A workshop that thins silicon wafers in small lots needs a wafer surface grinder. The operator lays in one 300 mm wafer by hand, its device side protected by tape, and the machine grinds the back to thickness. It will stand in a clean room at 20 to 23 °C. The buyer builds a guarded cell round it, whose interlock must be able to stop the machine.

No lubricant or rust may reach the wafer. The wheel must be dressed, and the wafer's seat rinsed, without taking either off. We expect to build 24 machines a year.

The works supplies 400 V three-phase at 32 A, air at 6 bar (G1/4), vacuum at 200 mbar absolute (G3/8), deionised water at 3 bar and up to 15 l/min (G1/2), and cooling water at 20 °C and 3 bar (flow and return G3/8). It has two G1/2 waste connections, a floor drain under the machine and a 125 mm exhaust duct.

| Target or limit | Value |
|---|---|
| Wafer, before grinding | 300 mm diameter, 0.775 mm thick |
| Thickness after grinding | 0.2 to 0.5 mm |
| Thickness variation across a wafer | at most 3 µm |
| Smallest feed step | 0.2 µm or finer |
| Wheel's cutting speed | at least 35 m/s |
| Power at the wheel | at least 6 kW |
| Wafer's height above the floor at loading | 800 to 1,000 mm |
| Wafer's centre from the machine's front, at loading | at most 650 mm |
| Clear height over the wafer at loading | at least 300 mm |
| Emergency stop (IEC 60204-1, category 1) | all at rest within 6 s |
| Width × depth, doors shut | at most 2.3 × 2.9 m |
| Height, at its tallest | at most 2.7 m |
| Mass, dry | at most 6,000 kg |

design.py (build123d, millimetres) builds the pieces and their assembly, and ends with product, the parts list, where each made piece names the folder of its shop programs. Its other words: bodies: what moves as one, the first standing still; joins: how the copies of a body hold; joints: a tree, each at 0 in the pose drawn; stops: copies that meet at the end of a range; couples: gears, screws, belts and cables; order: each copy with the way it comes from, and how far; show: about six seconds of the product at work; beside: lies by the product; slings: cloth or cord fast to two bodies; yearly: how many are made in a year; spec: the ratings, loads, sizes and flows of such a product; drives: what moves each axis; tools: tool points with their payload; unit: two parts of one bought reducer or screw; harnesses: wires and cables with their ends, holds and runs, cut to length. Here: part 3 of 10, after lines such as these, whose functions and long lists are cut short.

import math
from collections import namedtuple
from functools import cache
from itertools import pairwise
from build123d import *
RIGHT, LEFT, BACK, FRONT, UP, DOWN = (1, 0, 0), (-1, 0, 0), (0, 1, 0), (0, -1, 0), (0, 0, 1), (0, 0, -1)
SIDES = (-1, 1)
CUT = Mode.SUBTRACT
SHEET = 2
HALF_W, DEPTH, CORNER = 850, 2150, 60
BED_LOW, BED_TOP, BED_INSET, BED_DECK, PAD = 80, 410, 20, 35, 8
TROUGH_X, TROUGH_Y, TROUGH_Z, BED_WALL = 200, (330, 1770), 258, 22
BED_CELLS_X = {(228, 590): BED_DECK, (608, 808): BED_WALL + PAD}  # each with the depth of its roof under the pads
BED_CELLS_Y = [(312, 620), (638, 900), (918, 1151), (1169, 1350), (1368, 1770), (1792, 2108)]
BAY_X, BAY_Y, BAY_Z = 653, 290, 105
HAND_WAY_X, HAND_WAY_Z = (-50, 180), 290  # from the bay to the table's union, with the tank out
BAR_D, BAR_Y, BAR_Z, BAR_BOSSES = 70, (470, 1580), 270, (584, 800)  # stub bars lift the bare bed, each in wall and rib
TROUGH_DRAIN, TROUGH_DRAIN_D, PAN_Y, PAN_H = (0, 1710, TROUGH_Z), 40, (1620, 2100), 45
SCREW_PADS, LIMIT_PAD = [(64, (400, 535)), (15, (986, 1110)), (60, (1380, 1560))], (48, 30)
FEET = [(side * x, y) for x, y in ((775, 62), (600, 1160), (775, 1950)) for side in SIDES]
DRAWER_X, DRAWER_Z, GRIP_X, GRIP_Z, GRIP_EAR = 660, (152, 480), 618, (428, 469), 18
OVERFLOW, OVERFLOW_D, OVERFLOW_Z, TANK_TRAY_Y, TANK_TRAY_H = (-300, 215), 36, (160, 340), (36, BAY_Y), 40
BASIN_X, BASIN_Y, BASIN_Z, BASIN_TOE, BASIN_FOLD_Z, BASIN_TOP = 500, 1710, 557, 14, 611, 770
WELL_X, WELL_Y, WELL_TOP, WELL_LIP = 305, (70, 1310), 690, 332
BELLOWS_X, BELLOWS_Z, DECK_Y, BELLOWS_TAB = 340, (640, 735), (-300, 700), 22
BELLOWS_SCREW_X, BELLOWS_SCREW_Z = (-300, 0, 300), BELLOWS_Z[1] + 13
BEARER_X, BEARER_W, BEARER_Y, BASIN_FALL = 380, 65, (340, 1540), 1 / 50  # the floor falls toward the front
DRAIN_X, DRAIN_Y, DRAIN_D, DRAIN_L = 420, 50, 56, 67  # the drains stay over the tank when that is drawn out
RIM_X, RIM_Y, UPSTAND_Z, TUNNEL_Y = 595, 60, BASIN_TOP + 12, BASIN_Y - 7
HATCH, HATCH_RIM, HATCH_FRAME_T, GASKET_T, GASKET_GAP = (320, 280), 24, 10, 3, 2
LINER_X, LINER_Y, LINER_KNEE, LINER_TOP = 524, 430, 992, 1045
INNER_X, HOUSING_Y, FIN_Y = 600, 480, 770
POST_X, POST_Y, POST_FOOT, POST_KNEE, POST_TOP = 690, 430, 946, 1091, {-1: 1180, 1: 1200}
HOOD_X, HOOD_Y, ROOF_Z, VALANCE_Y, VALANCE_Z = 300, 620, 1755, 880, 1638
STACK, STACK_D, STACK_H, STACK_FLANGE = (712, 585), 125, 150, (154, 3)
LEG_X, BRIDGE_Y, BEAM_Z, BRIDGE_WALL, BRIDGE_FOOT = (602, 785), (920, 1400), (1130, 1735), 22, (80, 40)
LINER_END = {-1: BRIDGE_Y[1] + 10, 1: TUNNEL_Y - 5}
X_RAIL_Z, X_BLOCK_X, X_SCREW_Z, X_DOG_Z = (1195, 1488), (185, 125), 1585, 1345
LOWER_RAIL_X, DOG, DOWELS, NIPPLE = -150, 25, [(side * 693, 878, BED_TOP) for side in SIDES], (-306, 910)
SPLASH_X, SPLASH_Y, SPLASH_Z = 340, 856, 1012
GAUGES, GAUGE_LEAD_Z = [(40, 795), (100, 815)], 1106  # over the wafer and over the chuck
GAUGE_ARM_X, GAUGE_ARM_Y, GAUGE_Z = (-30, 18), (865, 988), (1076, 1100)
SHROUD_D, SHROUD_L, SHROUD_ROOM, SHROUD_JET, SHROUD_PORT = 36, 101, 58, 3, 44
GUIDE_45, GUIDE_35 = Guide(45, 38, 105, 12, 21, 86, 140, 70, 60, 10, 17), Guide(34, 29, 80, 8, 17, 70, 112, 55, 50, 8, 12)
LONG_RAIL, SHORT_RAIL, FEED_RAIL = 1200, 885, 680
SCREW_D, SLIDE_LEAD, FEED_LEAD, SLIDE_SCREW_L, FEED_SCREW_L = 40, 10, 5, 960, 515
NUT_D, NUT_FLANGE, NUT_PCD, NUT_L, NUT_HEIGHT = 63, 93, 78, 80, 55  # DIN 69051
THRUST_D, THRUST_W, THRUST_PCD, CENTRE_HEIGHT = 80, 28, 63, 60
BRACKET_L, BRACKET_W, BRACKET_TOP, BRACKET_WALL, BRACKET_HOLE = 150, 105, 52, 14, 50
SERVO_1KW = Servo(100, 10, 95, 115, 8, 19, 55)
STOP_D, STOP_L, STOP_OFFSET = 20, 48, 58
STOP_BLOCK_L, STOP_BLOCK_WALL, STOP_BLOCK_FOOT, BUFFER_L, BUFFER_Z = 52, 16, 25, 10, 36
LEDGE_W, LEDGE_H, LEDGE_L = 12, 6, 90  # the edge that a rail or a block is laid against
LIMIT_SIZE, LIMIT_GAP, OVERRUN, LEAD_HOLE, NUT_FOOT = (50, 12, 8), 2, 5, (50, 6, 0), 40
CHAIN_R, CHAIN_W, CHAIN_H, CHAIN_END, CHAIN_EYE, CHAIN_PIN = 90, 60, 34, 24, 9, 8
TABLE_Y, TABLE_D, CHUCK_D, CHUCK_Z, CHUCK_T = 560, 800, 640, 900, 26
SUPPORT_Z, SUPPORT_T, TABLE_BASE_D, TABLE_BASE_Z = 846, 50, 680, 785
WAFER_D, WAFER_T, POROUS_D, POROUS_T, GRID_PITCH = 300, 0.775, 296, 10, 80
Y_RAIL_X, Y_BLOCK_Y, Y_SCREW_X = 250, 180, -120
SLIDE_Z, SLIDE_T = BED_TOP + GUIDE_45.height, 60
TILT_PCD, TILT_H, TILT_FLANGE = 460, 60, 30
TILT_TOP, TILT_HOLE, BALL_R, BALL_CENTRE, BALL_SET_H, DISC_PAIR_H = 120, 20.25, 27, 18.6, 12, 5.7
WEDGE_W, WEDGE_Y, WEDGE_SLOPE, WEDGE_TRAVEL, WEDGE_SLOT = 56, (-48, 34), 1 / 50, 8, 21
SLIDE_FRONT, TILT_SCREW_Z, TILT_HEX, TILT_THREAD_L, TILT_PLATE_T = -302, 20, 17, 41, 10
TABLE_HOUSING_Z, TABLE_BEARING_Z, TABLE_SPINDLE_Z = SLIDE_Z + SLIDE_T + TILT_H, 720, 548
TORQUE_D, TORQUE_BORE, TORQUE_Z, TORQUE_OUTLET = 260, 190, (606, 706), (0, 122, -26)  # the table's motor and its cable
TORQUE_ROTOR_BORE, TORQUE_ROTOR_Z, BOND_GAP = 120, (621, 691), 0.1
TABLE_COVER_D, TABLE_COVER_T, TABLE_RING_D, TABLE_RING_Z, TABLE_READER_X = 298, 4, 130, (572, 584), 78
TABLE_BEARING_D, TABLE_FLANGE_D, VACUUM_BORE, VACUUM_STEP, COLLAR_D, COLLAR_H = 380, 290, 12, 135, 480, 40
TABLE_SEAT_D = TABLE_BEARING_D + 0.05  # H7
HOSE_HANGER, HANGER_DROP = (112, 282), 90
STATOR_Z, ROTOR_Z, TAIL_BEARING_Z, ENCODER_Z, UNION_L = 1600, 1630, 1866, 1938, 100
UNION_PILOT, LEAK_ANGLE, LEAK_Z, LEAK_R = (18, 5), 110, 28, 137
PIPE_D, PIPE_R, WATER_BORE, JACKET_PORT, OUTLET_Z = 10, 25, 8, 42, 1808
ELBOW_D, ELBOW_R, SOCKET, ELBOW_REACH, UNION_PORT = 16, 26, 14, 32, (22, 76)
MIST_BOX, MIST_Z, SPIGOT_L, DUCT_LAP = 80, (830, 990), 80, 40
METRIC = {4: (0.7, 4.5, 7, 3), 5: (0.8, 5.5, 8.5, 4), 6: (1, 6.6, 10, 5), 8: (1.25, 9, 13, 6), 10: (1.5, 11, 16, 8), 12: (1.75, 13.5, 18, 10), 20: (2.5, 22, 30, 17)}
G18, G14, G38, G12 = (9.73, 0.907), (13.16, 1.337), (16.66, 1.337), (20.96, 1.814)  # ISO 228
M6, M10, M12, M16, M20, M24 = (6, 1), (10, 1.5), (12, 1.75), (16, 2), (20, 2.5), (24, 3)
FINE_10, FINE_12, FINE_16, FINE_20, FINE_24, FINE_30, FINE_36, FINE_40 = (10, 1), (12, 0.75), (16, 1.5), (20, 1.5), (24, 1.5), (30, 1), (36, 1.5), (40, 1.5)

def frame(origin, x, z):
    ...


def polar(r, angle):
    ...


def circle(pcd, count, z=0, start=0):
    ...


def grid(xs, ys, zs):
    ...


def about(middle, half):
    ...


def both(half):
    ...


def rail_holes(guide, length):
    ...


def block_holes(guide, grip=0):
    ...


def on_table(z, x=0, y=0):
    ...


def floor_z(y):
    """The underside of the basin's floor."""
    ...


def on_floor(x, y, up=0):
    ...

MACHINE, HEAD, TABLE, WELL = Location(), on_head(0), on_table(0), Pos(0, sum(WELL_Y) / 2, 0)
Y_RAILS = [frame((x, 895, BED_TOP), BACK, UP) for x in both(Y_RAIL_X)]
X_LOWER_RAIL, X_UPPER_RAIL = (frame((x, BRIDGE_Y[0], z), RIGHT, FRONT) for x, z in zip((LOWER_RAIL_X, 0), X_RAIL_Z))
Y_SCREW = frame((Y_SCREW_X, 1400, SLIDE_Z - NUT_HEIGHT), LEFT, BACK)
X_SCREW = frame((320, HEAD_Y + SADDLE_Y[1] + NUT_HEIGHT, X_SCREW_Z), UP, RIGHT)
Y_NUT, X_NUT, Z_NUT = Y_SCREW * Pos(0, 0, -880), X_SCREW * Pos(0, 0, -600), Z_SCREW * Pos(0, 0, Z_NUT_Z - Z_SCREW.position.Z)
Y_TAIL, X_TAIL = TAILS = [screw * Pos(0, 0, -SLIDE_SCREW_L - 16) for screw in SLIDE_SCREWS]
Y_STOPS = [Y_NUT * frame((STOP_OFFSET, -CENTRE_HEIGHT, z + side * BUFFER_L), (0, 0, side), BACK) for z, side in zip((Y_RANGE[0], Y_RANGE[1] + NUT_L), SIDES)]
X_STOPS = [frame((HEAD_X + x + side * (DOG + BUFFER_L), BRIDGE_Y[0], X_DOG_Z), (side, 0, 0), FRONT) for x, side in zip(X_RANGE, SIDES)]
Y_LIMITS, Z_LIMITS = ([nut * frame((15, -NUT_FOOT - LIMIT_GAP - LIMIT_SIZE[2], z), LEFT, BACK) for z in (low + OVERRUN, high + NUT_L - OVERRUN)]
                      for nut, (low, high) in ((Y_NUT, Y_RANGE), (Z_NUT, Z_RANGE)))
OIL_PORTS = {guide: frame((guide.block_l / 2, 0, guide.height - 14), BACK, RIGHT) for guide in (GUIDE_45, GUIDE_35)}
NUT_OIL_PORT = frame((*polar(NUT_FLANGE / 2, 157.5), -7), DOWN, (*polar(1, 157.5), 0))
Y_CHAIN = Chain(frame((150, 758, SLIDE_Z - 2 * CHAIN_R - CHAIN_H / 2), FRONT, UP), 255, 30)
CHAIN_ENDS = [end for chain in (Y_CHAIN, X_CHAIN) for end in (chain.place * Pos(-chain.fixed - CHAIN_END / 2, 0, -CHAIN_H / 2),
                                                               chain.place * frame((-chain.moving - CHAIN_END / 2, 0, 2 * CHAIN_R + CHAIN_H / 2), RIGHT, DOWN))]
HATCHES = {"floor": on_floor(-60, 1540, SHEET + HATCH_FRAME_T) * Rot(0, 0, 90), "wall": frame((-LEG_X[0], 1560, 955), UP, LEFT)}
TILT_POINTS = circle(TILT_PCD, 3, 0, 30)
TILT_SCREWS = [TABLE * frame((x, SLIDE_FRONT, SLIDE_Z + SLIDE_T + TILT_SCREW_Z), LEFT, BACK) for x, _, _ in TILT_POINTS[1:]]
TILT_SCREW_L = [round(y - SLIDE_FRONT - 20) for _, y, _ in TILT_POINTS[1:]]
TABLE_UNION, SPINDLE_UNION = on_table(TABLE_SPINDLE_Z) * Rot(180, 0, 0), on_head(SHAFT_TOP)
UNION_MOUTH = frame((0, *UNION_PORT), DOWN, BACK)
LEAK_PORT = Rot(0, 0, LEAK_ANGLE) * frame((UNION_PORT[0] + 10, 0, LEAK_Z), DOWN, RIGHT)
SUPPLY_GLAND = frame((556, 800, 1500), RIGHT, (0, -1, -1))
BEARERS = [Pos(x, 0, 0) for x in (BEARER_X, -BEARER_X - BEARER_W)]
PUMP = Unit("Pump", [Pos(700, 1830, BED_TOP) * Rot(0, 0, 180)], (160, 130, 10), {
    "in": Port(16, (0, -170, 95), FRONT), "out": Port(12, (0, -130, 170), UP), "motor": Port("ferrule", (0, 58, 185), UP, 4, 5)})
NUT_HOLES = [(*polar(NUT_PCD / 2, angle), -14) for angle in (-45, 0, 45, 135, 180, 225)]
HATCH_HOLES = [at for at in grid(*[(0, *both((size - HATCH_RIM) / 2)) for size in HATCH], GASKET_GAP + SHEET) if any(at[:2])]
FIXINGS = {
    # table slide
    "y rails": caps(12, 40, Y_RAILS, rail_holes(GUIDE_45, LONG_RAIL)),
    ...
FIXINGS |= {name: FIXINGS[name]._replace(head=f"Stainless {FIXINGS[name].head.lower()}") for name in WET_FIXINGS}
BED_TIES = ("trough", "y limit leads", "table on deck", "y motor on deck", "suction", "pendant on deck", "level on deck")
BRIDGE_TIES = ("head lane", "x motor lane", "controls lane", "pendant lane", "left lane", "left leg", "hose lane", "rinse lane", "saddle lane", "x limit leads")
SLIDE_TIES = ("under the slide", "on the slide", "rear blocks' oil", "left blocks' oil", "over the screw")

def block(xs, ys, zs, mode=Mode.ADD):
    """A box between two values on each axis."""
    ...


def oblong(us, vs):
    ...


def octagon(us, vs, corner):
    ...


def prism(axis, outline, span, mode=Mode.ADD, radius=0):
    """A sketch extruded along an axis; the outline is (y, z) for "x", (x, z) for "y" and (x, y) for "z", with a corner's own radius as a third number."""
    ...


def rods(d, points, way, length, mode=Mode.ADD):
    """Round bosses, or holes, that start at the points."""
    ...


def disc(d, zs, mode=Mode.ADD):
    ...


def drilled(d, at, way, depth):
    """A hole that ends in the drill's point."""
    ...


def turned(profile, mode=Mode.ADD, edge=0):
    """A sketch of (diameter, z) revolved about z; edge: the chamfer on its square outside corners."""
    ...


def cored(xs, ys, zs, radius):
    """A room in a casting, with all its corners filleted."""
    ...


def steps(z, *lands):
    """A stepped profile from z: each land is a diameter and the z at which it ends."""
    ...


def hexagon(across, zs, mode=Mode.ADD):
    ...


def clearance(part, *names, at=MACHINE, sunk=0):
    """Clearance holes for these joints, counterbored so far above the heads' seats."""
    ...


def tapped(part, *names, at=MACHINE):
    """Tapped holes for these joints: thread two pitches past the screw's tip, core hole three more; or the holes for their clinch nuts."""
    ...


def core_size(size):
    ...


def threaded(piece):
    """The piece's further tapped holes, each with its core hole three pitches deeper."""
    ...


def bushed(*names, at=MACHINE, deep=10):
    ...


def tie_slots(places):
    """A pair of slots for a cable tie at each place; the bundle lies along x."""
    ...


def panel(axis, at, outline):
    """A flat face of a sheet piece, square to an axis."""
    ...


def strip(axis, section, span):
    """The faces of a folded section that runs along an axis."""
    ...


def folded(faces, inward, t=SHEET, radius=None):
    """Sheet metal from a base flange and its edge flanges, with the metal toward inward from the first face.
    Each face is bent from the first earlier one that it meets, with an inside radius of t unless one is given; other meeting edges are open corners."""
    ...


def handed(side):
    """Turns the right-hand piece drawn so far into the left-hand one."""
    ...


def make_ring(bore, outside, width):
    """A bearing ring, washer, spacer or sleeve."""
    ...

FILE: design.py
@cache
def make_foot_pad(d, stud):
    with BuildPart() as part:
        turned([(0, 0), (d - 4, 0), (d, 2), (d, 17), (d - 8, 21), (stud + 14, 25), (stud + 10, 30), (stud, 30), (stud, 12), (0, 12)])
    return part.part


@cache
def make_foot_stud(d):
    with BuildPart() as part:
        disc(d, (12, BED_LOW + 45))
        hexagon(d, (32, 44))
    return part.part


def rail_section(guide, play=0):
    half, high = guide.rail_w / 2 + play, guide.rail_h
    right = [(half, 0), (half, 0.3 * high), (half - 5, 0.42 * high), (half - 5, 0.6 * high), (half, 0.75 * high), (half, high - 2), (half - 2, high + play)]
    return right + [(-y, z) for y, z in reversed(right)]


@cache
def make_rail(guide, length):
    _, hole, head, _ = METRIC[guide.screw]
    with BuildPart() as part:
        prism("x", rail_section(guide), both(length / 2))
        rods(hole, rail_holes(guide, length), DOWN, guide.seat, CUT)
        rods(head + 2, rail_holes(guide, length), UP, guide.rail_h, CUT)
    return part.part


@cache
def make_guide_block(guide):
    with BuildPart() as part:
        block(both(guide.block_l / 2 - 18), both(guide.block_w / 2), (9, guide.height))
        block(both(guide.block_l / 2), both(guide.block_w / 2 - 1), (9, guide.height - 4))  # end caps with wipers
        prism("x", rail_section(guide, 0.05), both(guide.block_l), CUT)
        rods(guide.tap, block_holes(guide), DOWN, guide.tap_l, CUT)
        rods(6, [OIL_PORTS[guide].position], LEFT, 8, CUT)
    return part.part


@cache
def make_ball_screw(length, tail):
    """Thread drawn plain; a 30 journal with an M30 x 1.5 thread and a 22 drive end."""
    with BuildPart() as part:
        turned([(0, -length), *steps(-length, (SCREW_D, 0), (30, 50), (22, 85)), (0, 85)])
        if tail:
            disc(30, (-length - tail, -length))
    return part.part


@cache
def make_ball_nut():
    with BuildPart() as part:
        turned([(SCREW_D + 0.1, -14), *steps(-14, (NUT_FLANGE, 0), (NUT_D - 0.04, NUT_L - 2)), (SCREW_D + 0.1, NUT_L - 2)])
        block(both(50), both(35), (-14, NUT_L), Mode.INTERSECT)
        rods(9, NUT_HOLES, UP, 14, CUT)
        rods(6, [NUT_OIL_PORT.position], -Plane(NUT_OIL_PORT).z_dir, 8, CUT)
    return part.part


@cache
def make_thrust_outer():
    with BuildPart() as part:
        turned(oblong((47.6, THRUST_D), (0, THRUST_W)))
        rods(6.6, circle(THRUST_PCD, 6), UP, THRUST_W, CUT)
    return part.part


@cache
def make_coupling():
    with BuildPart() as part:
        turned([*steps(0, (50, 22), (44, 42), (50, 64)), *steps(64, (19, 32), (22, 0))])
    return part.part


@cache
def make_servo_case(servo, length):
    half = servo.flange / 2
    with BuildPart() as part:
        prism("z", octagon(both(half), both(half), 4), (-servo.flange_t, 0))
        prism("z", octagon(both(half), both(half), 0.6 * half), (35 - length, -servo.flange_t))
        disc(1.5 * half, (-length, 35 - length))  # encoder
        rods(26, [(0, half - 2, 58 - length)], BACK, 14)  # socket
        disc(servo.pilot - 0.04, (0, 3))
        disc(servo.shaft + 0.1, (-40, 3), CUT)
        rods(METRIC[servo.screw][1], circle(servo.pcd, 4, 0, 45), DOWN, servo.flange_t, CUT)
    return part.part


@cache
def make_servo_shaft(servo):
    with BuildPart() as part:
        disc(servo.shaft, (-39.9, servo.shaft_l))
    return part.part


def tip_diameter(teeth, pitch):
    """Of an HTD pulley: the belt's cords run outside the teeth."""
    return round(teeth * pitch / math.pi - {5: 1.14, 8: 1.37}[pitch], 1)


def tooth_gap_size(pitch):
    return round(0.66 * pitch, 1)


def tooth_gap_places(teeth, pitch, z=0):
    return circle(tip_diameter(teeth, pitch) - 0.2 * pitch, teeth, z)


def tooth_gaps(teeth, pitch, zs):
    rods(tooth_gap_size(pitch), tooth_gap_places(teeth, pitch, zs[0]), UP, zs[1] - zs[0], CUT)


def make_pulley(teeth, pitch, bore, width, flange=0):
    """A stock pulley with its clamping bush; the motor's has flanges that guide the belt."""
    tip = tip_diameter(teeth, pitch)
    with BuildPart() as part:
        turned(oblong((bore, tip), (0, width)))
        tooth_gaps(teeth, pitch, (0, width))
        if flange:
            for zs in ((0, flange), (width - flange, width)):
                turned(oblong((bore, tip + pitch), zs))
    return part.part


def make_belt(teeth, pitch, motor, width):
    """The back of a toothed belt, from the driven pulley to the motor's."""
    large, small = (tip_diameter(count, pitch) / 2 for count in teeth)
    toward = math.degrees(math.atan2(motor[1], motor[0]))
    spread = math.degrees(math.acos((large - small) / math.hypot(*motor)))
    with BuildPart() as part:
        with BuildSketch():
            for back, mode in ((0.3 * pitch, Mode.ADD), (0, CUT)):
                far = [Vector(motor) + Vector(polar(small + back, toward + angle)) for angle in (-spread, 0, spread)]
                near = [polar(large + back, toward + angle) for angle in (spread, 180, -spread)]
                with BuildLine():
                    ThreePointArc(*far)
                    Line(far[2], near[0])
                    ThreePointArc(*near)
                    Line(near[2], far[0])
                make_face(mode=mode)
        extrude(amount=width)
    return part.part


@cache
def make_union_body():
    """What passes its face seal gathers in a chamber, and leaves by the leak port."""
    with BuildPart() as part:
        turned([(44, 16), (44, UNION_L), (0, UNION_L), (0, 84), *steps(84, (9, 60.1), (20.1, 16))])
        rods(11, [LEAK_PORT.position], -Plane(LEAK_PORT).z_dir, 12)
        rods(G14[0], [UNION_MOUTH.position], FRONT, 11, CUT)
        rods(WATER_BORE, [UNION_MOUTH.position], FRONT, UNION_PORT[0], CUT)
        rods(5, grid(0, both(14), UNION_L), DOWN, 12, CUT)
    return part.part


@cache
def make_union_rotor():
    """Centred in the shaft by its pilot."""
    pilot, deep = UNION_PILOT
    with BuildPart() as part:
        turned([(0, -14 - deep), *steps(-14 - deep, (16, 0.5 - deep), (pilot - 0.01, 0), (20, 60)), (0, 60)])  # M16 x 1.5
        hexagon(24, (0, 14))
        disc(9, (-14 - deep, 60), CUT)
    return part.part


# ---------------------------------------------------------------- bed and screw drives

def bed_casting():
    """Ribbed iron, open below, with a trough for the table's drives and a bay for the tank"""
    half, ys, deck, under = HALF_W - BED_INSET, (BED_INSET, DEPTH - BED_INSET), BED_TOP - PAD, BED_LOW - 20
    rail_ys, screw_seat, chain = about(Y_RAILS[0].position.Y, LONG_RAIL / 2 + 5), Y_SCREW.position.Z - CENTRE_HEIGHT, CHAIN_ENDS[0].position
    with BuildPart() as part:
        prism("z", octagon(both(half), ys, 52), (BED_LOW, BED_TOP))
        # The deck lies below the machined rim and pads
        with BuildSketch(Plane.XY.offset(deck)):
            Polygon(*oblong(both(half - 50), (140, ys[1] - 50)), align=None)
            for (x, y), size in (((Y_RAIL_X, 895), (70, 1210)), ((BEARER_X + 35, 940), (80, 1240)), ((693, 1160), (200, 660)), ((480, 1900), (90, 380))):
                with Locations((-x, y), (x, y)):
                    Rectangle(*size, mode=CUT)
            with Locations(tuple(PUMP.places[0].position)[:2]):
                Rectangle(180, 150, mode=CUT)
        extrude(amount=PAD, mode=CUT)
        edge = Y_RAIL_X + GUIDE_45.rail_w / 2
        block((edge, edge + LEDGE_W), rail_ys, (BED_TOP, BED_TOP + LEDGE_H))
        for side in SIDES:
            for xs, roof in BED_CELLS_X.items():
                for cell_ys in BED_CELLS_Y:
                    cored([side * x for x in xs], cell_ys, (under, BED_TOP - roof), 10)
            for front, low in ((170, under), (62, BED_LOW + 85)):
                cored((side * (BAY_X + BED_WALL), side * (half - BED_WALL)), (front, BAY_Y), (low, BED_TOP - BED_DECK), 15)
        for cell_ys in BED_CELLS_Y:
            cored(both(TROUGH_X), cell_ys, (under, TROUGH_Z - BED_WALL if cell_ys[0] < TROUGH_Y[1] else BED_TOP - BED_DECK), 15)
        rods(80, [(x, y, BED_LOW) for x, y in FEET[2:]], UP, 85)
        cored(both(TROUGH_X), TROUGH_Y, (TROUGH_Z, BED_TOP + 20), 15)
        rods(TROUGH_DRAIN_D, [TROUGH_DRAIN], DOWN, BED_WALL, CUT)
        for reach, pad_ys in SCREW_PADS:
            block((-TROUGH_X, Y_SCREW_X + reach), pad_ys, (TROUGH_Z, screw_seat))
            cored((3 - TROUGH_X, Y_SCREW_X + reach - BED_WALL), (pad_ys[0] + 32, pad_ys[1] - BED_WALL), (TROUGH_Z - 60, screw_seat - 32), 12)
        for x, y, z in (limit.position for limit in Y_LIMITS):
            block(about(x, LIMIT_PAD[0] / 2), about(y, LIMIT_PAD[1] / 2), (screw_seat, z))
        block(about(chain.X, CHAIN_W / 2), (Y_CHAIN.place.position.Y - 40, chain.Y + 20), (TROUGH_Z, chain.Z))  # the chain lies on this
        block(both(BAY_X), (0, BAY_Y), (BAY_Z, BED_TOP), CUT)
        block(both(DRAWER_X + 8), (0, 32), (BAY_Z, BED_TOP), CUT)
        for side in SIDES:
            rods(BAR_D + 40, grid([side * x for x in BAR_BOSSES], BAR_Y, BAR_Z), (side, 0, 0), half - BAR_BOSSES[1])
            rods(BAR_D, grid(side * half, BAR_Y, BAR_Z), (-side, 0, 0), half - BAR_BOSSES[0], CUT)
        prism("y", oblong(HAND_WAY_X, (HAND_WAY_Z, BED_TOP + 30)), (BAY_Y, TROUGH_Y[0]), CUT, 25)
        rods(DRAIN_D + 14, [(*OVERFLOW, BED_LOW)], UP, BAY_Z - BED_LOW, CUT)
    return part.part


def make_bed():
    with BuildPart() as part:
        add(bed_casting())
        threaded("Bed")
        rods(16, DOWELS, DOWN, 22, CUT)
        tapped(part, "y rails", "y bracket", "y tail", "y stops", "y limits", "y chain", "bearers", "bridge", "side plinths", "end plinths", "left corner panel", "right corner panel",
               "side bands", "rear band", "front bands", "runners", "cabinet feet", "pump", "level sensor")
        tapped(part, *BED_TIES)
    return part.part


def bracket_blank():
    with BuildPart() as part:
        block(both(BRACKET_W / 2), (-CENTRE_HEIGHT, BRACKET_TOP), (-BRACKET_WALL, BRACKET_L))
        prism("x", oblong((25 - CENTRE_HEIGHT, 80), (45, BRACKET_L - 18)), both(BRACKET_W / 2), CUT, 10)
    return part.part


def bracket_bore():
    return [*steps(-BRACKET_WALL, (BRACKET_HOLE, 0), (THRUST_D, THRUST_W)), *steps(THRUST_W + 1, (THRUST_D + 2, BRACKET_L - 4), (SERVO_1KW.pilot, BRACKET_L))]


@cache
def make_screw_bracket():
    """The thrust bearing goes in from the servo's end, so that both seats are bored in one line"""
    with BuildPart() as part:
        add(bracket_blank())
        turned([(0, -BRACKET_WALL), *bracket_bore(), (0, BRACKET_L)], CUT)
        clearance(part, "y bracket", at=Y_SCREW)
        tapped(part, "y thrust", "y motor", at=Y_SCREW)
    return part.part


@cache
def make_tail_block():
    """The 6206 floats between a shoulder and a circlip"""
    foot = 25 - CENTRE_HEIGHT
    with BuildPart() as part:
        prism("z", [(-60, -CENTRE_HEIGHT), (60, -CENTRE_HEIGHT), (60, foot), (36, foot), (36, 28), (24, 40), (-24, 40), (-36, 28), (-36, foot), (-60, foot)], (-7, 23))
        fillet(part.edges().filter_by(Axis.Z).filter_by_position(Axis.X, -40, 40), 3.5)
        turned([(0, -7), (64, -7), *steps(-6, (62, -2.55), (65, -0.4), (62, 16.5), (54, 23)), (0, 23)], CUT)
        clearance(part, "y tail", at=Y_TAIL)
    return part.part


@cache
def make_nut_housing():
    with BuildPart() as part:
        block(both(65), (-NUT_FOOT, NUT_HEIGHT), (0, NUT_L))
        turned([(0, 0), (NUT_D + 2, 0), *steps(1, (NUT_D, NUT_L)), (0, NUT_L)], CUT)
        tapped(part, "z nut", "z nut housing", "scale reader", at=Z_NUT)
    return part.part


def make_cross_nut_housing():
    """Reaches out to the left of the saddle."""
    with BuildPart() as part:
        block(both(50), (-NUT_FOOT, NUT_HEIGHT), (0, 185))
        turned([(0, 0), (NUT_D + 2, 0), *steps(1, (NUT_D, NUT_L), (SCREW_D + 6, 185)), (0, 185)], CUT)
        rods(7, [(-6, NUT_HEIGHT, 28), (-38, NUT_HEIGHT, 16)], FRONT, 8, CUT)
        tapped(part, "x nut", "x nut housing", at=X_NUT)
    return part.part


def sleeve(bore, outside, length):
    with BuildPart() as part:
        turned(oblong((bore, outside), (0, length)), edge=0.5)
    return part.part


@cache
def make_end_stop():
    return sleeve(METRIC[12][1], STOP_D, STOP_L)


@cache
def make_stop_block():
    """Carries a buffer at each end of the table's and the saddle's travel"""
    with BuildPart() as part:
        prism("y", [(0, 0), (STOP_BLOCK_L, 0), (STOP_BLOCK_L, STOP_BLOCK_FOOT), (STOP_BLOCK_WALL, STOP_BLOCK_FOOT), (STOP_BLOCK_WALL, STOP_L), (0, STOP_L)], both(STOP_D / 2))
        threaded("Stop block")
        clearance(part, "y stops", at=Y_STOPS[0])
    return part.part


@cache
def make_stop_buffer():
    with BuildPart() as part:
        turned([(0, -12), *steps(-12, (M6[0], 0), (STOP_D, BUFFER_L - 2)), (STOP_D - 4, BUFFER_L), (0, BUFFER_L)])
    return part.part

# ---------------------------------------------------------------- table

def table_slide_casting():
    """Cored out from below"""
    edge = Y_RAIL_X - GUIDE_45.block_w / 2
    with BuildPart() as part:
        prism("z", [(-297, SLIDE_FRONT), (297, SLIDE_FRONT), (297, 250), (160, 350), (-160, 350), (-297, 250)], (0, SLIDE_T), radius=15)
        disc(110, (0, SLIDE_T), CUT)
        cored(both(85), (160, 325), (-20, SLIDE_T - 20), 12)
        for side in SIDES:
            block((edge - LEDGE_W, edge), about(side * Y_BLOCK_Y, LEDGE_L / 2), (-LEDGE_H, 0))
            cored((side * 22, side * 180), (SLIDE_FRONT + 28, -75), (-20, SLIDE_T - 20), 12)
            cored((side * 22, side * 135), (65, 125), (-20, SLIDE_T - 20), 12)
            cored((side * 222, side * 279), (-110, 85), (-20, SLIDE_T - 20), 12)
    return part.part


def make_table_slide():
    at = on_table(SLIDE_Z)
    with BuildPart() as part:
        add(table_slide_casting())
        threaded("Table slide")
        clearance(part, "y blocks", "y nut housing", at=at, sunk=40)
        tapped(part, "table stay", "tilt plates", "hose hanger", "y chain on slide", "y distributor", *SLIDE_TIES, at=at)
    return part.part


def make_hose_hanger():
    """Holds the loop of the vacuum and oil hoses under the slide"""
    with BuildPart() as part:
        folded(strip("y", [(28, 0), (0, 0), (0, -HANGER_DROP - 14)], both(14)), DOWN)
        tie_slots([frame((0, 0, -HANGER_DROP), BACK, LEFT)])
        clearance(part, "hose hanger", at=on_table(SLIDE_Z, *HOSE_HANGER))
    return part.part


def make_tilt_post():
    """The fixed support, screwed down on its shoulder: M30 x 1 below the hexagon, with a relief; M20 above"""
    seat = TILT_H - BALL_SET_H
    with BuildPart() as part:
        hexagon(36, (-40, TILT_TOP))
        turned([(0, -40), (28, -40), *steps(-39, (30, -3), (28.4, 0)), (35, 0), (43, 2), (43, seat - 2), (35, seat), *steps(seat, (20, TILT_TOP - 2)), (16, TILT_TOP), (0, TILT_TOP)],
               Mode.INTERSECT)
    return part.part


@cache
def make_tilt_wedge():
    """Slides under the housing, which disc springs hold down on it. A turn of its screw lifts 0.02, or 0.0033 degrees, and the slope locks itself"""
    front, back = WEDGE_Y
    with BuildPart() as part:
        prism("x", [(front, 0), (back, 0), *[(y, TILT_H - BALL_SET_H + y * WEDGE_SLOPE) for y in (back, front)]], both(WEDGE_W / 2))
        with BuildSketch():
            SlotCenterToCenter(2 * WEDGE_TRAVEL, WEDGE_SLOT, 90)
        extrude(amount=TILT_H, mode=CUT)
        threaded("Tilt wedge")
    return part.part


def tilt_screw(length):
    """Turned at the slide's front, behind the bellows, with the table in place; its neck lies in a plate"""
    neck, shank = -TILT_PLATE_T - 0.1, length - TILT_THREAD_L
    with BuildPart() as part:
        hexagon(TILT_HEX, (-30, length))
        turned([(0, -30), (16, -30), *steps(-28, (21, neck), (10, 0), (21, shank - 3), (8.4, shank), (10, length - 1)), (8, length), (0, length)], Mode.INTERSECT)
    return part.part


def make_long_tilt_screw():
    return tilt_screw(TILT_SCREW_L[0])


def make_short_tilt_screw():
    return tilt_screw(TILT_SCREW_L[1])


@cache
def make_tilt_plate():
    with BuildPart() as part:
        prism("z", oblong(both(28), (-57, 12)), (-TILT_PLATE_T, 0), radius=4)
        prism("z", oblong(both(5.25), (-5.25, 30)), (-TILT_PLATE_T, 0), CUT, 5)
        clearance(part, "tilt plates", at=TILT_SCREWS[0])
    return part.part


@cache
def make_tilt_stud():
    with BuildPart() as part:
        turned(oblong((0, M20[0]), (-25, TILT_TOP)), edge=1.5)
    return part.part


@cache
def make_spherical_washer():
    """About the centre of its ball, like its seat."""
    with BuildPart() as part:
        turned(oblong((21, 36), (-BALL_R, -BALL_CENTRE)))
        Sphere(BALL_R, mode=Mode.INTERSECT)
    return part.part


@cache
def make_conical_seat():
    foot, apex, rise = -BALL_CENTRE - BALL_SET_H, -BALL_R / math.cos(math.radians(30)), math.tan(math.radians(30)) / 2
    with BuildPart() as part:
        turned([(23.2, foot), (50, foot), (50, foot + 8), ((foot + 8 - apex) / rise, foot + 8), (23.2, apex + 23.2 * rise)])
    return part.part


@cache
def make_disc_pair():
    """Two disc springs rim to rim, 6.9 high when free; as fitted they press with 7 kN."""
    middle, thick = DISC_PAIR_H / 2, 2.5
    with BuildPart() as part:
        turned([(20.4, 0), (40, middle - thick), (40, middle + thick), (20.4, DISC_PAIR_H), (20.4, DISC_PAIR_H - thick), (38, middle), (20.4, thick)])
    return part.part


def table_housing_casting():
    """A bell on a three-cornered flange"""
    top = BELLOWS_Z[1] - SHEET - TABLE_HOUSING_Z
    with BuildPart() as part:
        prism("z", [polar(TILT_PCD / 2 + 60, 30 + 120 * k) for k in range(3)], (0, TILT_FLANGE), radius=30)
        turned([(0, 0), (300, 0), (300, 60), (380, 95), (440, 95), (440, top), (0, top)])
        turned([(0, 0), (250, 0), (250, 70), (306, 100), (306, top), (0, top)], CUT)
    return part.part


def make_table_housing():
    at, seat, top = on_table(TABLE_HOUSING_Z), TABLE_BEARING_Z - TABLE_HOUSING_Z, BELLOWS_Z[1] - SHEET - TABLE_HOUSING_Z
    with BuildPart() as part:
        add(table_housing_casting())
        turned([(0, seat), *steps(seat, (TABLE_SEAT_D, top - 1)), (TABLE_SEAT_D + 2, top), (0, top)], CUT)
        disc(TORQUE_D + BOND_GAP, (TORQUE_Z[0] - TABLE_HOUSING_Z, top), CUT)
        rods(TILT_HOLE, TILT_POINTS, UP, TILT_FLANGE, CUT)
        tapped(part, "table bearing", "deck", "table motor cover", at=at)
    return part.part


def make_table_bearing_outer():
    with BuildPart() as part:
        turned(oblong((297.6, TABLE_BEARING_D), (0, 40)))
        clearance(part, "table bearing", at=on_table(TABLE_BEARING_Z), sunk=13)
    return part.part


def make_table_bearing_inner():
    with BuildPart() as part:
        turned(oblong((210, 297), (0, 40)))
        rods(12, circle(250, 16), UP, 40, CUT)
    return part.part


def make_table_spindle():
    """Hollow for the vacuum"""
    at, seat, top = on_table(TABLE_SPINDLE_Z), TABLE_BEARING_Z + 40 - TABLE_SPINDLE_Z, TABLE_BASE_Z - TABLE_SPINDLE_Z
    with BuildPart() as part:
        turned([(0, 0), *steps(0, (59.97, TABLE_RING_Z[1] - TABLE_SPINDLE_Z), (TORQUE_ROTOR_BORE - BOND_GAP, TORQUE_ROTOR_Z[1] - TABLE_SPINDLE_Z), (130, seat - 25),
                               (209.97, seat), (TABLE_FLANGE_D, top), (79.97, top + 8)), (0, top + 8)], edge=1)
        disc(VACUUM_BORE, (0, top + 8), CUT)
        drilled(core_size(FINE_16), (0, 0, 0), UP, VACUUM_STEP)
        disc(UNION_PILOT[0], (0, UNION_PILOT[1]), CUT)
        threaded("Table spindle")
        turned(oblong((19, 27), (top + 5.6, top + 8)), CUT)  # O-ring 20 x 3
        clearance(part, "table spindle", at=at, sunk=13)
        tapped(part, "table encoder ring", "table base", at=at)
    return part.part


def make_bearing_seal():
    """A V-ring stretched on the spindle's flange; its lip presses on the bearing's outer ring"""
    with BuildPart() as part:
        turned([(TABLE_FLANGE_D + 2 * out, z) for out, z in ((-1, 10.5), (6.5, 10.5), (6.5, 5), (2.5, 5), (8, 0), (7, -1.2), (6, -1.2), (0, 4), (-1, 4))])
    return part.part


def make_table_stator():
    """Potted, and bonded into the housing on a shoulder; its cable leaves by a nose below"""
    _, y, z = TORQUE_OUTLET
    with BuildPart() as part:
        turned(oblong((TORQUE_BORE, TORQUE_D), (0, TORQUE_Z[1] - TORQUE_Z[0])), edge=1)
        block(both(15), (y - 24, y), (z - 10, 0))
    return part.part


def make_table_rotor():
    """Bonded on the spindle, with which it passes through the bearing's bore"""
    return sleeve(TORQUE_ROTOR_BORE, TORQUE_BORE - 2, TORQUE_ROTOR_Z[1] - TORQUE_ROTOR_Z[0])


def make_table_motor_cover():
    """Closes the housing under the winding, and carries the encoder's head, which so tilts with the table"""
    y, zs = TORQUE_OUTLET[1], (-TABLE_COVER_T, 0)
    with BuildPart() as part:
        turned(oblong((TORQUE_ROTOR_BORE + 3, TABLE_COVER_D), zs))
        prism("z", oblong(both(17), (y - 26, y + 2)), zs, CUT, 3)
        clearance(part, "table motor cover", at=on_table(TABLE_HOUSING_Z))
        tapped(part, "table encoder head", at=on_table(TABLE_HOUSING_Z))
    return part.part


def make_table_encoder_ring():
    with BuildPart() as part:
        turned(oblong((60, TABLE_RING_D), (0, TABLE_RING_Z[1] - TABLE_RING_Z[0])), edge=1)
        clearance(part, "table encoder ring", at=on_table(TABLE_RING_Z[0]))
    return part.part


def make_table_encoder_head():
    with BuildPart() as part:
        block((TABLE_RING_D / 2 + 0.5, TABLE_READER_X + 12), both(18), (-20, 0))
        clearance(part, "table encoder head", at=on_table(TABLE_HOUSING_Z - TABLE_COVER_T))
    return part.part


def union_stay(foot, at, *joints):
    """Holds a rotary union's body against turning."""
    with BuildPart() as part:
        folded(strip("y", [(78, foot), (48, foot), (48, UNION_L), (-12, UNION_L)], both(22)), UP)
        clearance(part, *joints, at=at)
    return part.part


def make_table_stay():
    return union_stay(TABLE_SPINDLE_Z - SLIDE_Z, TABLE_UNION, "table stay", "table union")


def rim_holes(d, outside, count, z, depth, start=0):
    """Radial holes for balancing screws and tommy bars."""
    for x, y, _ in circle(outside + 2, count, z, start):
        rods(d, [(x, y, z)], (-x, -y, 0), depth + 1, CUT)


def make_table_base():
    at, high = on_table(TABLE_BASE_Z), SUPPORT_Z - TABLE_BASE_Z
    with BuildPart() as part:
        turned([(VACUUM_BORE, 8.1), (80, 8.1), (80, 0), (300, 0), (330, 25), (470, 25), (500, 0), (TABLE_BASE_D - 4, 0), (TABLE_BASE_D, 2), (TABLE_BASE_D, high),
                (79.97, high), (79.97, high + 8), (VACUUM_BORE, high + 8)], edge=1)
        turned(oblong((19, 27), (high + 5.6, high + 8)), CUT)  # O-ring 20 x 3
        rim_holes(10, TABLE_BASE_D, 18, 30, 20, 10)
        clearance(part, "table base", at=at, sunk=25)
        tapped(part, "chuck support", "table skirt", at=at)
    return part.part


def make_table_skirt():
    """Runs round the deck's collar as a labyrinth."""
    with BuildPart() as part:
        turned([(504, 0), (504, -6), (548, -6), (548, -42), (560, -42), (560, 0)], edge=0.5)
        clearance(part, "table skirt", at=on_table(TABLE_BASE_Z))
    return part.part


def make_chuck_support():
    at, floor = on_table(SUPPORT_Z), CHUCK_Z - CHUCK_T - SUPPORT_Z
    with BuildPart() as part:
        turned([(VACUUM_BORE, 8.1), (80, 8.1), (80, 0), (TABLE_D - 4, 0), (TABLE_D, 2), (TABLE_D, SUPPORT_T - 2), (TABLE_D - 4, SUPPORT_T), (702, SUPPORT_T), (702, floor),
                (120, floor), (120, floor - 5), (VACUUM_BORE, floor - 5)], edge=1)
        turned(oblong((139, 147), (floor - 2.4, floor)), CUT)  # O-ring 140 x 3
        rim_holes(8, TABLE_D, 8, 32, 20)
        threaded("Chuck support")
        clearance(part, "chuck support", at=at, sunk=15)
        tapped(part, "clamp ring", at=at)
    return part.part


def make_chuck_frame():
    """Dense alumina: suction grooves under the porous plate, a sealing land round it, and a grid of drain grooves."""
    floor, land = CHUCK_T - POROUS_T, WAFER_D + 6
    with BuildPart() as part:
        turned([(10, -4), *steps(-4, (119.9, 0), (CHUCK_D + 20, 12), (CHUCK_D, CHUCK_T)), (POROUS_D + 0.2, CHUCK_T), (POROUS_D + 0.2, floor), (10, floor)])
        with BuildSketch(Plane.XY.offset(floor)):
            for r in (135, 95, 55):
                Circle(r + 2)
                Circle(r - 2, mode=CUT)
            Rectangle(270, 4)
            Rectangle(4, 270)
        extrude(amount=-2, mode=CUT)
        with BuildSketch(Plane.XY.offset(CHUCK_T)):
            with GridLocations(GRID_PITCH, 0, 8, 1):
                Rectangle(2, CHUCK_D)
            with GridLocations(0, GRID_PITCH, 1, 8):
                Rectangle(CHUCK_D, 2)
            Circle(land / 2 + 3)
            Circle(land / 2, mode=CUT)
        extrude(amount=-1, mode=CUT)
    return part.part


def make_porous_plate():
    with BuildPart() as part:  # wafer chuck 300; alumina of 60 to 70% porosity with 10 to 25 um pores
        disc(POROUS_D, (0, POROUS_T))
    return part.part


def make_clamp_ring():
    with BuildPart() as part:
        turned([(CHUCK_D + 8, 12), (CHUCK_D + 21, 12), (CHUCK_D + 21, 0.2), (701, 0.2), (701, 22), (CHUCK_D + 8, 22)], edge=0.5)
        clearance(part, "clamp ring", at=on_table(CHUCK_Z - CHUCK_T), sunk=12)
    return part.part


def make_wafer():
    with BuildPart() as part:
        disc(WAFER_D, (0, WAFER_T))
        prism("z", [(0, 1 - WAFER_D / 2), (-2, -1 - WAFER_D / 2), (2, -1 - WAFER_D / 2)], (0, WAFER_T), CUT)
    return part.part


def make_deck():
    """Travels with the slide: a bellows closes the well before it, and its long tail covers the well behind."""
    xs, ys, (low, top) = both(BELLOWS_X), (DECK_Y[0] + SHEET, DECK_Y[1]), BELLOWS_Z
    with BuildPart() as part:
        folded([panel("z", 0, oblong(xs, ys)), *[panel("x", x, oblong(ys, (low - top, 0))) for x in xs],
                panel("y", ys[0], oblong(xs, (0, BELLOWS_TAB))), panel("y", ys[1], oblong(xs, (-35, 0)))], DOWN)
        disc(384, (-SHEET, 0), CUT)
        clearance(part, "deck", at=on_table(top))
        tapped(part, "bellows on deck", at=on_table(top))
    return part.part


def make_deck_collar():
    return make_ring(COLLAR_D - 2 * SHEET, COLLAR_D, COLLAR_H)


def make_bellows():
    """Coated fabric in folds between two end frames; it rides over the coamings."""
    (low, top), wide, folds, length = BELLOWS_Z, BELLOWS_X + 20, 16, TABLE_Y + DECK_Y[0] - WELL_Y[0]
    stations = [SHEET + (length - 2 * SHEET) * k / (2 * folds) for k in range(2 * folds + 1)]
    with BuildPart() as part:
        for wall, mode in ((0, Mode.ADD), (3, CUT)):
            insets = [wall + 22 * (k % 2 == 0) for k in range(len(stations))]
            ribs = [Wire.make_polygon(panel("y", y, oblong(both(wide - inset), (low - wall, top - inset)))) for y, inset in zip(stations, insets)]
            add(Solid.make_loft(ribs, ruled=True), mode=mode)
        for ys in ((0, SHEET), (length - SHEET, length)):
            block(both(wide), ys, (low, top + BELLOWS_TAB))
            block(both(WELL_LIP + 3), ys, (low, WELL_TOP + 1), CUT)
        rods(5.5, grid(BELLOWS_SCREW_X, 0, BELLOWS_SCREW_Z), BACK, length, CUT)
    return part.part


# ---------------------------------------------------------------- basin

def make_basin():
    """Floor, front and back of one stainless strip, with the sides welded on; the slide's well opens in the floor."""
    section = [(BASIN_Y, BASIN_TOP), (BASIN_Y, floor_z(BASIN_Y)), (BASIN_TOE, BASIN_Z), (0, BASIN_FOLD_Z), (0, BASIN_TOP), (20, BASIN_TOP)]
    with BuildPart() as part:
        folded(strip("x", section, both(BASIN_X - SHEET)), FRONT)
        with Locations(on_floor(0, sum(WELL_Y) / 2)):
            Box(2 * (WELL_X + SHEET), WELL_Y[1] - WELL_Y[0] + 0.5, 4 * SHEET, mode=CUT)
        hatchway(HATCHES["floor"], HATCH_FRAME_T + SHEET)
        with Locations([on_floor(x, DRAIN_Y) for x in both(DRAIN_X)]):
            Cylinder(DRAIN_D / 2, 4 * SHEET, mode=CUT)
    return part.part


def basin_side(side):
    """Its rim is turned up on three sides, so that it drains into the basin only"""
    rim, ys = BASIN_TOP - SHEET, (RIM_Y, BASIN_Y)
    with BuildPart() as part:
        folded([panel("x", BASIN_X, [(BASIN_TOE, BASIN_Z), (BASIN_Y, floor_z(BASIN_Y)), (BASIN_Y, rim), (0, rim), (0, BASIN_FOLD_Z)]),
                panel("z", rim, oblong((BASIN_X, RIM_X), ys)), panel("x", RIM_X, oblong(ys, (rim, UPSTAND_Z))),
                *[panel("y", y, oblong((BASIN_X + 6, RIM_X), (rim, UPSTAND_Z))) for y in ys]], LEFT)
        handed(side)
        tapped(part, "liners")
    return part.part


@cache
def make_rim_seal():
    """Squeezed between the rim and the wall, it leads what runs down the wall into the basin"""
    with BuildPart() as part:
        block((RIM_X, INNER_X + 1), both((BASIN_Y - RIM_Y) / 2), (BASIN_TOP + SHEET, UPSTAND_Z))
    return part.part


def hatchway(place, deep=SHEET):
    with BuildSketch(Plane(place)) as sketch:
        RectangleRounded(*(size - 2 * HATCH_RIM for size in HATCH), 12)
    extrude(sketch.sketch, -deep, mode=CUT)


def hatch_blank(zs):
    prism("z", oblong(*(both(size / 2) for size in HATCH)), zs, radius=10)


@cache
def make_hatch_lid():
    with BuildPart() as part:
        hatch_blank((GASKET_GAP, GASKET_GAP + SHEET))
        clearance(part, "floor hatch", at=HATCHES["floor"])
    return part.part


@cache
def make_hatch_gasket():
    with BuildPart() as part:  # closed-cell EPDM
        hatch_blank((0, GASKET_T))
        hatchway(Pos(0, 0, GASKET_T), GASKET_T)
        clearance(part, "floor hatch", at=HATCHES["floor"])
    return part.part


def make_hatch_frame():
    """Welded on the basin's floor, which closes its tapped holes"""
    with BuildPart() as part:
        hatch_blank((-HATCH_FRAME_T, 0))
        hatchway(MACHINE, HATCH_FRAME_T)
        rods(FIXINGS["floor hatch"].d, HATCH_HOLES, DOWN, 2 * HATCH_FRAME_T, CUT)
    return part.part


def make_left_basin_side():
    return basin_side(-1)


def make_right_basin_side():
    return basin_side(1)


@cache
def make_coaming_side():
    """Stands through the sloping floor. Its lip turns out under the deck, and leaves no gap for a finger"""
    with BuildPart() as part:
        folded(strip("y", [(WELL_X, BASIN_Z), (WELL_X, WELL_TOP), (WELL_LIP, WELL_TOP)], both((WELL_Y[1] - WELL_Y[0]) / 2)), RIGHT)
    return part.part


def make_coaming_front():
    with BuildPart() as part:
        block(both(BELLOWS_X), (WELL_Y[0] - SHEET, WELL_Y[0]), (floor_z(WELL_Y[0]) + SHEET, BELLOWS_Z[1] + BELLOWS_TAB))
        tapped(part, "bellows on coaming")
    return part.part


def make_coaming_back():
    """Roofs the well's end; its lip stands up under the deck as a labyrinth."""
    lip, end = WELL_Y[1] - 80, WELL_Y[1]
    with BuildPart() as part:
        folded(strip("x", [(end, floor_z(end + SHEET) + SHEET), (end, WELL_TOP + SHEET), (lip, WELL_TOP + SHEET), (lip, BELLOWS_Z[1] - 9)], both(WELL_LIP)), BACK)
    return part.part


@cache
def make_drain_spout():
    return make_ring(DRAIN_D, DRAIN_D + 2 * SHEET, DRAIN_L)


@cache
def make_basin_bearer():
    """A channel that rises with the basin's floor"""
    front, back = BEARER_Y
    slope = [(back, floor_z(back)), (front, floor_z(front))]
    with BuildPart() as part:
        folded([panel("x", 0, [(front, BED_TOP), (back, BED_TOP), *slope]), panel("z", BED_TOP, oblong((0, BEARER_W), BEARER_Y)), *strip("x", slope, (0, 30))], RIGHT, 3)
        clearance(part, "bearers", at=BEARERS[0])
    return part.part


def liner(side):
    section = [(LINER_X + 50, BASIN_TOP), (LINER_X, BASIN_TOP), (LINER_X, LINER_KNEE), (LINER_X + 20, LINER_TOP), (RIM_X, LINER_TOP)]
    with BuildPart() as part:
        folded([*strip("y", section, (LINER_Y, LINER_END[side])),
                panel("y", LINER_Y, [*section[1:], (RIM_X, UPSTAND_Z + 6), (RIM_X - 12, BASIN_TOP + 6), (LINER_X + 6, BASIN_TOP + 6)])], UP)
        handed(side)
        clearance(part, "liners")
        tapped(part, *(("left liner plate", "stone tray") if side < 0 else ("right liner plate",)))
        if side < 0:
            prism("y", oblong((-585, -569), (890, 935)), (LINER_Y, LINER_Y + SHEET), CUT, 4)  # finger slot
        else:
            for y in range(1300, 1660, 40):  # the mist is drawn off behind the liner
                prism("x", oblong(about(y, 5), (810, 960)), (LINER_X, LINER_X + SHEET), CUT, 4)
    return part.part


def make_left_liner():
    return liner(-1)


def make_right_liner():
    return liner(1)


def make_left_liner_plate():
    with BuildPart() as part:
        prism("y", oblong((-557, -507), (974, 1036)), (LINER_Y - 3, LINER_Y), radius=3)
        rods(6.6, [*grid(-517, LINER_Y, (988, 1024)), (-536, LINER_Y, 1004)], FRONT, 3, CUT)
        clearance(part, "left liner plate")
    return part.part


def make_right_liner_plate():
    with BuildPart() as part:
        prism("y", [(508, 990), (590, 990), (590, 1050), (530, 1050)], (LINER_Y - 3, LINER_Y), radius=3)
        clearance(part, "right liner plate")
    return part.part


def make_stone_tray():
    """Holds the hand stone that cleans the chuck."""
    xs, ys, zs = (-LINER_X, -373), (500, 580), (BASIN_TOP + 1, 820)
    with BuildPart() as part:
        folded([panel("z", zs[0], oblong(xs, ys)), *[panel("x", x, oblong(ys, zs)) for x in xs], *[panel("y", y, oblong(xs, zs)) for y in ys]], UP)
        clearance(part, "stone tray")
    return part.part


# ---------------------------------------------------------------- bridge and saddle

def bridge_casting():
    """A hollow arch over the table's path, with the cross screw in a recess of its face."""
    (inner, outer), (front, back), (low, top), wall = LEG_X, BRIDGE_Y, BEAM_Z, BRIDGE_WALL
    face, toe, foot_top, recess = front + 5, BRIDGE_FOOT[0], BED_TOP + BRIDGE_FOOT[1], X_SCREW.position.Y + CENTRE_HEIGHT
    half = [(inner, low), (inner, BED_TOP), (outer, BED_TOP), (outer, top), (INNER_X - 5, top), (INNER_X - 5, ROOF_Z - SHEET)]
    cells = [(10, 290), (310, inner), (inner + wall, outer - wall)]
    room = [(front + 35, low + wall), (back - wall, low + wall), (back - wall, top - wall), (recess + 28, top - wall), (recess + 28, 1508), (front + 35, 1486)]
    brow = [(VALANCE_Y + SHEET, X_SCREW_Z + 60), (face - 20, X_SCREW_Z + 60), (face - 20, top - wall), (face, top - wall), (face, ROOF_Z - 5), (VALANCE_Y + SHEET, ROOF_Z - 5)]
    with BuildPart() as part:
        prism("y", half + [(-x, z) for x, z in reversed(half)], (face, back))
        prism("x", brow, (5 - INNER_X, HOOD_X - 5))  # behind the valance
        block((-700, outer), (face, recess), (X_SCREW_Z - 64, top - wall), CUT)
        for rail, length in ((X_LOWER_RAIL, SHORT_RAIL), (X_UPPER_RAIL, LONG_RAIL)):  # each rail rests on a ledge
            xs, edge = about(rail.position.X, length / 2 + 5), rail.position.Z - GUIDE_45.rail_w / 2
            block(xs, (front, face), (edge, edge + GUIDE_45.rail_w + 5))
            block(xs, (front - LEDGE_H, face), (edge - LEDGE_W, edge))
        for stop, side in zip(X_STOPS, SIDES):  # pads for the stops with their switches, and for the supply block
            block(about(stop.position.X + side * 15, 42), (front, face), about(X_DOG_Z, 30))
        block(about(SUPPLY_GLAND.position.X, 34), (front, face), (1396, 1440))
        cored((wall - outer, -720), (face + wall, recess + 50), (1440, top - wall), 12)
        for side in SIDES:  # feet, cored rooms, and core holes that also take the slings
            block((side * inner, side * outer), (front - toe, back + toe), (BED_TOP, foot_top))
            cored((side * (inner + wall), side * (outer - wall)), (face + wall, back - wall), (BED_TOP - 20, low), 15)
            for a, b in cells:
                prism("x", room, (side * a, side * b), CUT, 12)
                rods(min(180, b - a - 40), grid(side * (a + b) / 2, back, (1290, 1570)), FRONT, wall, CUT)
            rods(180, grid(side * outer, (front + back) / 2, (680, 950, 1430)), (-side, 0, 0), wall, CUT)
    return part.part


def make_bridge():
    with BuildPart() as part:
        add(bridge_casting())
        rods(16, DOWELS, UP, BRIDGE_FOOT[1], CUT)
        bushed("bridge face", deep=30)
        threaded("Bridge")
        rods(5, [(*NIPPLE, ROOF_Z)], DOWN, 50, CUT)  # from the nipple down to the cross screw
        clearance(part, "bridge")
        tapped(part, "x lower rail", "x upper rail", "x bracket", "x tail", "x stops", "x limits", "left inner wall", "right inner wall", "splash hangers", "tunnel wall",
               "gauge bracket", "oil gutter", "dresser base", "supply block", "valance", "roof", "hood", "chain tray", "service plate", "cable tray", "cable ladder", "over the roof", *BRIDGE_TIES)
    return part.part


def inner_wall(side):
    top, notch = POST_TOP[side] - 1, FIN_Y if side < 0 else BRIDGE_Y[0] - 2
    outline = [(HOUSING_Y, BED_TOP + 55), (BASIN_Y, BED_TOP + 55), (BASIN_Y, BEAM_Z[0] - 2), (notch, BEAM_Z[0] - 2), (notch, top), (HOUSING_Y, top)]
    with BuildPart() as part:
        prism("x", outline, (side * INNER_X, side * LEG_X[0]))
        if side < 0:
            clearance(part, "left inner wall", "dresser base", "lamp housing")
            bushed("lamp")
            hatchway(HATCHES["wall"])
            tapped(part, "wall hatch")
        else:
            clearance(part, "right inner wall")
            prism("x", oblong(about(STACK[1], MIST_BOX - 12), (MIST_Z[0], MIST_Z[1] - 22)), (INNER_X, LEG_X[0]), CUT, 10)  # to the mist box
    return part.part


def make_left_inner_wall():
    return inner_wall(-1)


def make_right_inner_wall():
    return inner_wall(1)


def make_tunnel_wall():
    """Closes the wet room behind the table; its foot hangs inside the basin's back and rims"""
    half = [(BASIN_X - 6, BASIN_TOP - 20), (BASIN_X - 6, BASIN_TOP + 3), (RIM_X - 6, BASIN_TOP + 3), (RIM_X - 6, UPSTAND_Z + 2), (INNER_X - 1, UPSTAND_Z + 2), (INNER_X - 1, BEAM_Z[0])]
    with BuildPart() as part:
        folded([panel("y", TUNNEL_Y, half + [(-x, z) for x, z in reversed(half)]), panel("z", BEAM_Z[0], oblong(both(INNER_X - 1), (1365, TUNNEL_Y)))], FRONT)
        clearance(part, "tunnel wall")
    return part.part


@cache
def make_splash_hanger():
    at, top = Pos(SPLASH_X - 15, 0, 0), BEAM_Z[0]
    with BuildPart() as part:
        prism("x", [(SPLASH_Y + 3, SPLASH_Z + 4), (882, SPLASH_Z + 4), (925, top - 18), (990, top - 18), (990, top), (SPLASH_Y + 3, top)], both(7.5))
        clearance(part, "splash hangers", at=at)
        tapped(part, "splash plate", at=at)
    return part.part


def make_splash_plate():
    with BuildPart() as part:
        prism("y", oblong(both(SPLASH_X), (SPLASH_Z, BEAM_Z[0] - 2)), (SPLASH_Y, SPLASH_Y + 3), radius=4)
        for x, _ in GAUGES:  # for the leads
            prism("y", oblong(about(x, 5), (GAUGE_LEAD_Z - 8, BEAM_Z[0] + 10)), (SPLASH_Y, SPLASH_Y + 3), CUT, 4)
        prism("y", oblong((GAUGE_ARM_X[0] - 3, GAUGE_ARM_X[1] + 3), (GAUGE_Z[0] - 3, BEAM_Z[0] + 10)), (SPLASH_Y, SPLASH_Y + 3), CUT, 3)  # clear of the gauges' bracket
        rods(12, grid([x - SHROUD_D / 2 - 14 for x, _ in GAUGES], SPLASH_Y, GAUGE_Z[0] - SHROUD_PORT), BACK, 3, CUT)  # for the shrouds' air
        clearance(part, "splash plate")
    return part.part


def gauge_bracket_plan():
    (left, right), back, knee = GAUGE_ARM_X, GAUGE_ARM_Y[1], SPLASH_Y - 14
    return [(right, 775), (62, 775), (118, 795), (118, knee), (right, knee, 10), (right, back), (left, back), (left, 815)]


def make_gauge_bracket():
    """Bolted under the bridge's beam; it passes the splash plate without touching it"""
    with BuildPart() as part:
        prism("z", gauge_bracket_plan(), GAUGE_Z)
        block(GAUGE_ARM_X, GAUGE_ARM_Y, (GAUGE_Z[1], BEAM_Z[0]))
        threaded("Gauge bracket")
        clearance(part, "gauge bracket", sunk=30)
    return part.part


@cache
def make_gauge_head():
    with BuildPart() as part:
        turned([(0, -78), *steps(-78, (20, -30), (24, 0), (30, 12)), (0, 12)])
    return part.part
